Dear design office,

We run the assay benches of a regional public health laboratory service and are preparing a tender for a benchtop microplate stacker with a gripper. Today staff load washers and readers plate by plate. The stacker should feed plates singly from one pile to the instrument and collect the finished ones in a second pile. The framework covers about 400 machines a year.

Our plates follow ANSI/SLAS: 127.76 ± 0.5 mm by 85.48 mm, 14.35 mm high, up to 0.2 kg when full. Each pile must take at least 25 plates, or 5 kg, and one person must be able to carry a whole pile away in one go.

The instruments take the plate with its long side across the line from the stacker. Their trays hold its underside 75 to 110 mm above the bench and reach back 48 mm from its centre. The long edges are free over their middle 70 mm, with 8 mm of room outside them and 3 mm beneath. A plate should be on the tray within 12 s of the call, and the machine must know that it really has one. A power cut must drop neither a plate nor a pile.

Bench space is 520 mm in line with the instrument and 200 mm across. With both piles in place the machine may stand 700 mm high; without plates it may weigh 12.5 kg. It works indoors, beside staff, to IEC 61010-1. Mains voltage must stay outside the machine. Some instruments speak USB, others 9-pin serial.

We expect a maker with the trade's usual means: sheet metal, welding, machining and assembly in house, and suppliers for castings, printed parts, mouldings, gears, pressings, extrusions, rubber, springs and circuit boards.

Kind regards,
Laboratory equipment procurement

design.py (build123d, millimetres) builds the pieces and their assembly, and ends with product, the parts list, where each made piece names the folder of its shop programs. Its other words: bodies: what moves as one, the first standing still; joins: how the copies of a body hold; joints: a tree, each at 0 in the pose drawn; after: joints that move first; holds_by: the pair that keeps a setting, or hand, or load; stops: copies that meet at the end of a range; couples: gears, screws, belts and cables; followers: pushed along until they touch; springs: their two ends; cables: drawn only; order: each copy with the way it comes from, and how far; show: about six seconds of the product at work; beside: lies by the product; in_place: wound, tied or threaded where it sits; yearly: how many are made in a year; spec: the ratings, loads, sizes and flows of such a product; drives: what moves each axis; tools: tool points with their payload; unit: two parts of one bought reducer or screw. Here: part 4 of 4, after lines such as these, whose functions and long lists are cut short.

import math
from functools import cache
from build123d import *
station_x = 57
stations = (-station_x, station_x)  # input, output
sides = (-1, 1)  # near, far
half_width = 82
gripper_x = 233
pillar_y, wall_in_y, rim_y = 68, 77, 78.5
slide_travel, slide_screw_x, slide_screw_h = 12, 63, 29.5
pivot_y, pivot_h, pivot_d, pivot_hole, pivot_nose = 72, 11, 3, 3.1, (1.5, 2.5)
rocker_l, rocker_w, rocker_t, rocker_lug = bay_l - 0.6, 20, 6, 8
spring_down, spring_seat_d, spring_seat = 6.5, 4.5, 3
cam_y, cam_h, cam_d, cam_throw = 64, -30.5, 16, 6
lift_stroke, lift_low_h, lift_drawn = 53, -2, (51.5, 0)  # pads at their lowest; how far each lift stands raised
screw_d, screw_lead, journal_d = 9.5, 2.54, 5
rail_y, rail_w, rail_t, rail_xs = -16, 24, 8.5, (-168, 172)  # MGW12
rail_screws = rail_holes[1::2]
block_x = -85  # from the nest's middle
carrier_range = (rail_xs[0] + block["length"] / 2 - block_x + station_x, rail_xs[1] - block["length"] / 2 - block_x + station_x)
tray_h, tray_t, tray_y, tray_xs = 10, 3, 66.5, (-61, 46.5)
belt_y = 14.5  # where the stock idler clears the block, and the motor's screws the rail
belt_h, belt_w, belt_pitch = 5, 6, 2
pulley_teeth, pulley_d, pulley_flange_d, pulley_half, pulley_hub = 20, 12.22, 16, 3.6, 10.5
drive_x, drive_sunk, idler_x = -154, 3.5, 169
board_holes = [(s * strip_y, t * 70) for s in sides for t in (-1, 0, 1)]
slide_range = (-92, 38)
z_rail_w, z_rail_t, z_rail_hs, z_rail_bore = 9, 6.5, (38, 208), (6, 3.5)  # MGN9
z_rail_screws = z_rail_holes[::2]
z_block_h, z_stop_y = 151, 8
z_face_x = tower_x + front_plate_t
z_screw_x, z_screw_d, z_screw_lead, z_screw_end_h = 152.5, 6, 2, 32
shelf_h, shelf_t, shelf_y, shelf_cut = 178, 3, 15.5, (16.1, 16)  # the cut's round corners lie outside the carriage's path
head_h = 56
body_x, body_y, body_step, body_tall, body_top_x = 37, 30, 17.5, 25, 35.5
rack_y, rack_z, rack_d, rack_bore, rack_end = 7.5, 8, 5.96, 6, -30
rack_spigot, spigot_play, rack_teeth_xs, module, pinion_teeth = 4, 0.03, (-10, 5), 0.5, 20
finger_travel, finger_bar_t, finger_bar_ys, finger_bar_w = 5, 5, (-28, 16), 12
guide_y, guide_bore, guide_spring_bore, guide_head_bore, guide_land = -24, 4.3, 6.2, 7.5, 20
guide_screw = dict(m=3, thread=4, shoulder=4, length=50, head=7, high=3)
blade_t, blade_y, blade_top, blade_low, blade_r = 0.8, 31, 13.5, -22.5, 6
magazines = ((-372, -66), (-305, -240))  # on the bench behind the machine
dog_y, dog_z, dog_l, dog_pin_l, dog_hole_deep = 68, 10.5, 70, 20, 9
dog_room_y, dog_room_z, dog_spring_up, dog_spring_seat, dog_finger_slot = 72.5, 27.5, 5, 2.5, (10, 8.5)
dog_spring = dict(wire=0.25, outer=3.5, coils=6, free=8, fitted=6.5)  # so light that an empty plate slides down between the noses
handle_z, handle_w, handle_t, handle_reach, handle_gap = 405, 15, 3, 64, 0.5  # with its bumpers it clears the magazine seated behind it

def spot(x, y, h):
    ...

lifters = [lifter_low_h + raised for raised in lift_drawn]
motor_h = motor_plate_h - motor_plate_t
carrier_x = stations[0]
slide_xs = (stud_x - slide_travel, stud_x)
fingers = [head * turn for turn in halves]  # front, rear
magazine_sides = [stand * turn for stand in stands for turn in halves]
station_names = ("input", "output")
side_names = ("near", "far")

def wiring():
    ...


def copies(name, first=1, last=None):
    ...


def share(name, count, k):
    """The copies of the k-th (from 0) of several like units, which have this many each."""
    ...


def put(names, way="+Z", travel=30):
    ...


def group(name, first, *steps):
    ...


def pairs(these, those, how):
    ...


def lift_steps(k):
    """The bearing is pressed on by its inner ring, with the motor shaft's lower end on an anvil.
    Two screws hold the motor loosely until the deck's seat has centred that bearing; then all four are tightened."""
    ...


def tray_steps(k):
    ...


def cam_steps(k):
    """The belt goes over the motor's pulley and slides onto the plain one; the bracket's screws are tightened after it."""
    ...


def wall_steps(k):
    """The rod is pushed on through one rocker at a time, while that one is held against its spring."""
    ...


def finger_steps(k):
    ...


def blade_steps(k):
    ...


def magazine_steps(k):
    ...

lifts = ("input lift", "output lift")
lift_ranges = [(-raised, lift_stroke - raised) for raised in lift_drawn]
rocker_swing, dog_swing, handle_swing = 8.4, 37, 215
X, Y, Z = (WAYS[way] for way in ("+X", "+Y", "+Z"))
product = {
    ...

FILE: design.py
    "joins": [
        *pairs(copies("Foot pad", 1, 4), copies("Leg", 1, 4), "glue"), *pairs(copies("Lift pad", 1, 8), copies("Lift post", 1, 8), "glue"),
        *pairs(copies("Guide strip", 1, 4), ["Rear tower plate-1", "Front tower plate-1"], "glue"), *pairs(copies("Handle bumper", 1, 4), copies("Handle", 1, 2), "glue"),
        *pairs(copies("Rack", 1, 2), copies("Finger bar", 1, 2), "glue"),  # retaining compound takes up the spigot's play
        *(join for piece in ("Finger bar", "Rack") for join in pairs(copies("Rack pin", 1, 2), copies(piece, 1, 2), "press")),
        *pairs(copies("Bearing inner ring", 1, 2), copies("Lift lead screw", 1, 2), "press"),  # against the collar; the outer ring floats in the deck
        *pairs(copies("Lift bush", 1, 4), copies("Lifter plate", 1, 2), "press"), *pairs(copies("Cam bush", 1, 4), copies("Bearing block", 1, 2), "press"),
        *pairs(copies("Locating pin", 1, 4), ["Near wall-1", "Far wall-1"], "press"), *pairs(copies("Dog pin", 1, 8), copies("Foot block", 1, 4), "press"), ["Finger flag-1", "Rack-1", "press"],
        *pairs(copies("Dowel", 1, 6), ["Deck-1"], "press"), ["Dowel-7", "Far wall-1", "press"], *pairs(copies("Slide dowel", 1, 2), ["Front tower plate-1"], "press"),
        *pairs(copies("Connector", 1, 2), ["Loop guide-1", "Gripper body-1"], "glue"),
        # Self-clinching: the sheet flows into their grooves
        *pairs(copies("Standoff", 1, len(board_holes)), ["Rear tower plate-1"], "press"), *pairs(copies("Clinch nut", 1, 5), ["Rear cover-1"], "press"), *pairs(copies("Bracket nut", 1, 4), copies("Cam bracket", 1, 2), "press"),
        *(join for name, count in (("Wall standoff", 12), ("Tie stud", 8), ("Handle pivot", 4)) for join in pairs(copies(name, 1, count), copies("Magazine wall", 1, 4), "press")),
        *pairs(copies("Cover insert", 1, 6), ["Front cover-1"], "press"),  # knurled, and melted in
        ["Step cover-1", "Rear cover-1", "weld"],  # spot welds in the lap
        *pairs([*copies("Cap", 1, 2), "Power lamp-1"], ["Rear cover-1"], "snap"), ["Power switch-1", "Step cover-1", "snap"],
        ["Supply plug-1", "Supply jack-1", "press"],  # only plugged in, and held by the jack's contact spring
    ],
    "joints": [
        *({"name": f"{name} lift", "type": "slide", "on": "frame", "moves": f"{name} lifter", "at": spot(x, 0, h), "axis": Z, "range": reach} for name, x, h, reach in zip(station_names, stations, lifters, lift_ranges)),
        *({"name": f"{name} screw", "type": "hinge", "on": "frame", "moves": f"{name} screw", "at": spot(x, 0, motor_h), "axis": Z} for name, x in zip(station_names, stations)),
        *({"name": f"{name} cams", "type": "hinge", "on": "frame", "moves": f"{name} far camshaft", "at": spot(x, cam_y, cam_h), "axis": X, "range": [0, 180]} for name, x in zip(station_names, stations)),
        *({"name": f"{name} near camshaft", "type": "hinge", "on": "frame", "moves": f"{name} near camshaft", "at": spot(x, -cam_y, cam_h), "axis": X} for name, x in zip(station_names, stations)),
        *({"name": f"{name} {side} rocker", "type": "hinge", "on": "frame", "moves": f"{name} {side} rocker", "at": spot(x, s * pivot_y, pivot_h), "axis": [s, 0, 0], "range": [0, rocker_swing]}
          for name, x in zip(station_names, stations) for side, s in zip(side_names, sides)),
        {"name": "carrier", "type": "slide", "on": "frame", "moves": "carrier", "at": spot(carrier_x + block_x, rail_y, rail_t), "axis": X, "range": carrier_range, "after": {"input lift": lift_ranges[0][0]}},
        {"name": "drive pulley", "type": "hinge", "on": "frame", "moves": "drive pulley", "at": spot(drive_x, belt_y, belt_h), "axis": Z},
        {"name": "idler", "type": "hinge", "on": "frame", "moves": "idler", "at": spot(idler_x, belt_y, belt_h), "axis": Z},
        {"name": "gripper slide", "type": "slide", "on": "frame", "moves": "gripper", "at": spot(z_face_x + z_rail_t, 0, z_block_h), "axis": Z, "range": slide_range},
        {"name": "slide screw", "type": "hinge", "on": "frame", "moves": "slide screw", "at": spot(z_screw_x, 0, shelf_h), "axis": Z},
        {"name": "fingers", "type": "slide", "on": "gripper", "moves": "front finger", "at": spot(gripper_x, rack_y, head_h + rack_z), "axis": X, "range": [0, finger_travel]},
        {"name": "pinion", "type": "hinge", "on": "gripper", "moves": "pinion", "at": spot(gripper_x, 0, head_h + rack_z), "axis": Z},
        {"name": "rear finger", "type": "slide", "on": "gripper", "moves": "rear finger", "at": spot(gripper_x, -rack_y, head_h + rack_z), "axis": [-1, 0, 0], "range": [0, finger_travel]},
        *({"name": f"{side} lock", "type": "slide", "on": "frame", "moves": f"{side} lock", "at": spot(x, s * half_width, slide_screw_h), "axis": X, "range": [slide_xs[0] - x, slide_xs[1] - x],
           "holds_by": [f"Wave washer-{2 * j + 1}", f"Lock slide-{j + 1}"]} for j, (side, s, x) in enumerate(zip(side_names, sides, slide_xs))),
        # Dogs and handles turn in their magazines, which count to the frame; a seated magazine's dogs are opened 30 degrees by the rockers
        *({"name": f"dog {k + 1}", "type": "hinge", "on": "frame", "moves": f"dog {k + 1}", "at": list((side * Pos(0, dog_y, dog_z)).position), "axis": [sides[k % 2], 0, 0], "range": [0, dog_swing]} for k, side in enumerate(magazine_sides)),
        *({"name": f"handle {k + 1}", "type": "hinge", "on": "frame", "moves": f"handle {k + 1}", "at": [x, y, handle_z], "axis": Y, "range": [0, handle_swing], "holds_by": "hand"} for k, (x, y) in enumerate(magazines)),
    ],
    "stops": [
        *({"joint": lift, "at": end, "between": [f"Lift bush-{2 * k + 1}", other]} for k, (lift, reach) in enumerate(zip(lifts, lift_ranges)) for end, other in zip(reach, (f"Motor plate-{k + 1}", "Deck-1"))),
        *({"joint": "carrier", "at": end, "between": ["Carrier block-1", other]} for end, other in zip(carrier_range, ("Rear bar-1", "End stop-1"))),
        {"joint": "gripper slide", "at": slide_range[0], "between": ["Slide block-1", "Stop screw-1"]}, {"joint": "gripper slide", "at": slide_range[1], "between": ["Slide nut-1", "Slide motor-1"]},
        *({"joint": joint, "at": end, "between": [f"{piece}-{k + 1}", "Gripper body-1"]} for k, joint in enumerate(("fingers", "rear finger")) for end, piece in ((0, "Finger bar"), (finger_travel, "Finger guide"))),
        *({"joint": f"{side} lock", "at": end - x, "between": [f"Lock slide-{j + 1}", f"Slide screw-{2 * j + 1}"]} for j, (side, x) in enumerate(zip(side_names, slide_xs)) for end in slide_xs),
        *({"joint": f"dog {k}", "at": end, "between": [f"Dog-{k}", f"Foot block-{k}"]} for k in range(1, 5) for end in (0, dog_swing)),
        *({"joint": f"handle {k}", "at": end, "between": [f"Handle-{k}", other]} for k in (1, 2) for end, other in ((0, f"Top tie-{k}"), (handle_swing, f"Magazine wall-{2 * k}"))),
    ],
    "couples": [
        *({"follows": f"{name} screw", "drive": f"{name} lift", "ratio": -360 / screw_lead, "between": [f"Lift lead screw-{k + 1}", f"Lift nut-{k + 1}"], "unit": True} for k, name in enumerate(station_names)),
        *({"follows": f"{name} near camshaft", "drive": f"{name} cams", "between": [f"Plain pulley-{k + 1}", f"Pulley-{k + 2}"], "belt": f"Cam belt-{k + 1}"} for k, name in enumerate(station_names)),
        {"follows": "drive pulley", "drive": "carrier", "ratio": -360 / (pulley_teeth * belt_pitch), "between": ["Pulley-1", "Belt clamp-1"], "belt": "Carrier belt-1"},
        {"follows": "idler", "drive": "drive pulley", "between": ["Idler wheel-1", "Pulley-1"], "belt": "Carrier belt-1"},
        {"follows": "slide screw", "drive": "gripper slide", "ratio": -360 / z_screw_lead, "between": ["Slide lead screw-1", "Slide nut-1"], "unit": True},
        {"follows": "pinion", "drive": "fingers", "ratio": -360 / (math.pi * module * pinion_teeth), "between": ["Pinion-1", "Rack-1"]},
        {"follows": "rear finger", "drive": "pinion", "ratio": -math.pi * module * pinion_teeth / 360, "between": ["Rack-2", "Pinion-1"]},
    ],
    "followers": [{"joint": f"{name} {side} rocker", "between": [f"Rocker-{2 * k + j + 1}", f"Cam-{2 * k + j + 1}"], "toward": -1} for k, name in enumerate(station_names) for j, side in enumerate(side_names)],
    "springs": [
        *({"copy": f"Rocker spring-{2 * k + j + 1}", "from": ["frame", spot(x, s * (wall_in_y + spring_seat), pivot_h - spring_down)],
           "to": [f"{name} {side} rocker", spot(x, s * (pivot_y + rocker_t / 2 - spring_seat), pivot_h - spring_down)]} for k, (name, x) in enumerate(zip(station_names, stations)) for j, (side, s) in enumerate(zip(side_names, sides))),
        *({"copy": f"Finger spring-{k + 1}", "from": ["gripper", list((finger * Pos(body_x - guide_land, guide_y, rack_z)).position)],
           "to": [f"{name} finger", list((finger * Pos(body_x - guide_screw["length"], guide_y, rack_z)).position)]} for k, (name, finger) in enumerate(zip(("front", "rear"), fingers))),
        *({"copy": f"Dog spring-{k + 1}", "from": ["frame", list((side * Pos(0, dog_room_y + dog_spring_seat, dog_z + dog_spring_up)).position)],
           "to": [f"dog {k + 1}", list((side * Pos(0, dog_room_y + dog_spring_seat - dog_spring["fitted"], dog_z + dog_spring_up)).position)]} for k, side in enumerate(magazine_sides)),
    ],
    # Peak is near a standstill. Rated is at the speed named, where a lift motor has a quarter of its holding torque and the others 0.4 to 0.5.
    # The lifts' lead screws pass 38% of the work, the slide's 44%. Sense resistors hold the lifts to 0.4 A and 0.14 N m, which at speed costs no torque:
    # a lift stalls at 133 N, under the 150 N of IEC 61010-1; against the carrier that is 170 MPa in the tray and 16 N m on its block.
    # Their drivers report a stall, and the controller backs the lift off.
    "drives": [
        *({"joint": lift, "by": [f"Lift motor-{k + 1}", f"Lift lead screw-{k + 1}"], "rated": 100, "peak": 133, "speed": 40} for k, lift in enumerate(lifts)),
        *({"joint": f"{name} cams", "by": [f"Cam motor-{k + 1}", f"Cam motor shaft-{k + 1}"], "rated": 0.025, "peak": 0.05, "speed": 600} for k, name in enumerate(station_names)),
        {"joint": "carrier", "by": ["Carrier motor-1", "Carrier motor shaft-1"], "rated": 20, "peak": 40, "speed": 200},
        {"joint": "gripper slide", "by": ["Slide motor-1", "Slide lead screw-1"], "rated": 25, "peak": 55, "speed": 60},
        {"joint": "fingers", "by": ["Finger motor-1", "Finger motor shaft-1"], "rated": 10, "peak": 20, "speed": 17},
    ],
    "tools": [{"on": "Gripper body-1", "at": spot(gripper_x, 0, head_h + blade_low), "payload_kg": 0.2}, {"on": "Carrier-1", "at": spot(carrier_x, 0, tray_h + tray_t), "payload_kg": 0.2},
              *({"on": f"Lifter plate-{k + 1}", "at": spot(x, 0, lift_low_h + raised), "payload_kg": 5} for k, (x, raised) in enumerate(zip(stations, lift_drawn)))],
    # Rails: 24 V 2.5 A from the supply, through jack, fuse and power switch, to seven chopper drivers and a step-down converter;
    #   5 V 0.5 A from that converter to the microcontroller, the serial and USB chips, the sensors and the lamp.
    # Motors, each on its own driver and four-core cable: carrier 1.2 A, fingers 0.8 A, two cam drives and slide 0.67 A, two lifts 0.4 A.
    #   Each lift's driver has a stall line to the microcontroller, which sets its threshold and can lower its current over a serial line.
    # Inputs, each on its own plug and cable: home and limit of both lifts, home of both cam drives, carrier, slide and fingers,
    #   the light barrier across the carrier's path, and the sensor in the gripper. These three take 5 V; the slot switches' emitters have a resistor.
    # The finger motor and the head's two sensors share the ten-core ribbon, which unplugs in the front tower and in the head.
    # There is no brake, encoder or stop button: the power switch cuts the drives, friction and the motors' detent hold the lead screws,
    #   springs shut the fingers, and the dogs shut whenever the cams are home.
    "cables": wiring(),
    "order": [
        {"put": ["Deck-1"]},
        put(copies("Leg", 1, 4), "-Z"), put(copies("Leg screw", 1, 4)), put(copies("Foot pad", 1, 4), "-Z"), put(copies("Dowel", 1, 6)),
        *cam_steps(0), *lift_steps(0), *cam_steps(1), *lift_steps(1), *tray_steps(0), *tray_steps(1),
        group("carrier drive", ["Carrier motor-1", "Carrier motor shaft-1"], put("Pulley-1"), put("Pulley screw-1", "+X")), put("@carrier drive", "-Z", 140), put(copies("Drive screw", 1, 4)),
        put(["Idler race-1", "Idler wheel-1"]), {"put": ["Carrier belt-1"], "in_place": "wound"}, put("Idler screw-1"), put("Idler nut-1", "-Z"),
        put("Slot switch-7"), put(share("Switch screw", 2, 6)), put("Belt clamp-1"), put("Clamp plate-1"), put(copies("Clamp plate screw", 1, 2), "-Y"),
        put(["Carrier rail-1", "Carrier block-1"]), put(copies("Rail screw", 1, len(rail_screws))), put("Carrier-1", "+Z", 60), put(copies("Carrier screw", 1, 4)), put(copies("Clamp screw", 1, 2)),
        group("rear bar", "Rear bar-1", put(copies("Loom clip", 1, 2), "+X"), put(copies("Clip screw", 5, 6), "+X")),
        put("@rear bar"), put(copies("Rear bar screw", 1, 2)), put("End stop-1", "+X"), put(copies("End stop screw", 1, 2), "+X"),
        *wall_steps(0), *wall_steps(1),
        group("rear tower", "Rear tower plate-1", put(copies("Standoff", 1, len(board_holes)), "+X"), put(copies("Guide strip", 1, 2), "+X"), put("Controller board-1", "-X"), put(copies("Board screw", 1, len(board_holes)), "-X")),
        put("@rear tower", "+Z", 70), put(copies("Rear plate screw", 1, 4), "-X"),
        group("slide drive", ["Slide motor-1", "Slide lead screw-1", "Slide nut-1"], put("Motor mount-1", "-Z", 180), put(copies("Slide motor screw", 1, 4), "-Z"), put("Gripper bracket-1", "-Z", 140)),
        group("loop guide", "Loop guide-1", put(["Connector-1", "Ribbon clamp-1"], "-Y"), put("Ribbon screw-1", "-Y")),
        group("front tower", "Front tower plate-1", put(copies("Guide strip", 3, 4), "-X"), put(copies("Slide dowel", 1, 2), "+X"),
              put(["Slide rail-1", "Slide block-1"], "+X"), put(copies("Slide rail screw", 1, len(z_rail_screws)), "+X"),
              put("Stop screw-1", "+X"), put("Slot switch-8", "+X"), put(share("Switch screw", 2, 7), "+X"),
              put([*copies("Lead clip", 3, 6), "Head clip-1"], "+X"), put(copies("Clip screw", 3, 4) + copies("Riser clip screw", 1, 3), "+X"),
              put("@slide drive", "+X"), put(copies("Mount screw", 1, 4), "-X"), put(copies("Bracket screw", 1, 4), "+X"), put("Ribbon cover-1", "+Y"), put(copies("Ribbon screw", 2, 3), "+Y"),
              put("@loop guide", "+X", 60), put(copies("Guide screw", 1, 2), "+X")),
        put("@front tower", "+Z", 70), put(copies("Front plate screw", 1, 4), "+X"), put(copies("Upper plate washer", 1, 2), "+X"), put(copies("Upper plate screw", 1, 2), "+X"),
        group("finger drive", ["Finger motor-1", "Finger motor shaft-1"], put("Pinion-1", "-Z"), put("Pinion screw-1", "+X")),
        group("head", "Gripper body-1", *finger_steps(0), *finger_steps(1), *blade_steps(0), *blade_steps(1),
              put("@finger drive"), put(copies("Finger motor screw", 1, 4), "-Z"), put("Finger flag-1"), put("Slot switch-9"), put(share("Switch screw", 2, 8)), put("Grip sensor-1", "+Z", 40), put("Connector-2")),
        put("@head", "-Z", 35), put("Head screw-1", "-Z", 35), put("Gripper cover-1", "+Z", 60), put(copies("Head cover screw", 1, 2), "-Y"), put(copies("Head cover screw", 3, 4), "+Y"),
        group("front cover", "Front cover-1", put(copies("Cover insert", 1, 6), "-X")), put("@front cover", "+Z", 230), put(copies("Front cover screw", 1, 6), "-X"),
        # The skirt's three leads are fed up through the deck, latched into the looms' clips and plugged into the board before the rear cover shuts it in
        group("skirt", "Skirt-1", put("Supply jack-1", "-Z"), put("Jack nut-1"), put(["Serial socket-1", "USB socket-1"]), put(copies("Jack post", 1, 2) + copies("Port screw", 1, 2), "-Z")),
        put("@skirt", "-Z", 130), put(copies("Skirt screw", 1, 4), "-Z"),
        group("rear cover", "Rear cover-1", put("Step cover-1", "-Z", 90), put(copies("Clinch nut", 1, 5), "-X", 10), put(copies("Cap", 1, 2)), put("Power lamp-1", "-X"), put("Power switch-1")),
        put("@rear cover", "+Z", 230), put(copies("Rear cover screw", 1, 5), "+X"), put(copies("Step cover screw", 1, 2), "-X"), put("Supply plug-1", "-Z"), put("Power supply-1"),
        *magazine_steps(0), *magazine_steps(1),
    ],
    # A plate is let down from the input pile, carried out, gripped and lowered, while the output station takes one in.
    "show": [
        {"move": {"input cams": 180}, "seconds": 0.25}, {"move": {"input lift": -13}, "seconds": 0.3}, {"move": {"input cams": 0}, "seconds": 0.25},
        {"move": {"input lift": lift_ranges[0][0], "gripper slide": 20}, "seconds": 0.7},
        {"move": {"carrier": gripper_x + station_x, "fingers": finger_travel}, "seconds": 1.1},
        {"move": {"gripper slide": -21.8}, "seconds": 0.5}, {"move": {"fingers": 0.8}, "seconds": 0.2}, {"move": {"gripper slide": 0}, "seconds": 0.3},
        {"move": {"carrier": 2 * station_x}, "seconds": 0.7},
        {"move": {"gripper slide": -55, "output lift": 38}, "seconds": 0.7}, {"move": {"gripper slide": -72, "output cams": 180}, "seconds": 0.25},
        {"move": {"gripper slide": -85, "output lift": lift_drawn[0]}, "seconds": 0.3}, {"move": {"fingers": finger_travel, "output cams": 0}, "seconds": 0.25},
        {"move": {"gripper slide": 0, "output lift": 0}, "seconds": 1},
    ],
    "beside": ["Power supply-1", *copies("Foot block", 1, 4)],  # in use the magazines sit on the walls' pins, locked by the slides
    "spec": {"grams": 10900, "volts": 24, "watts": 60},
}
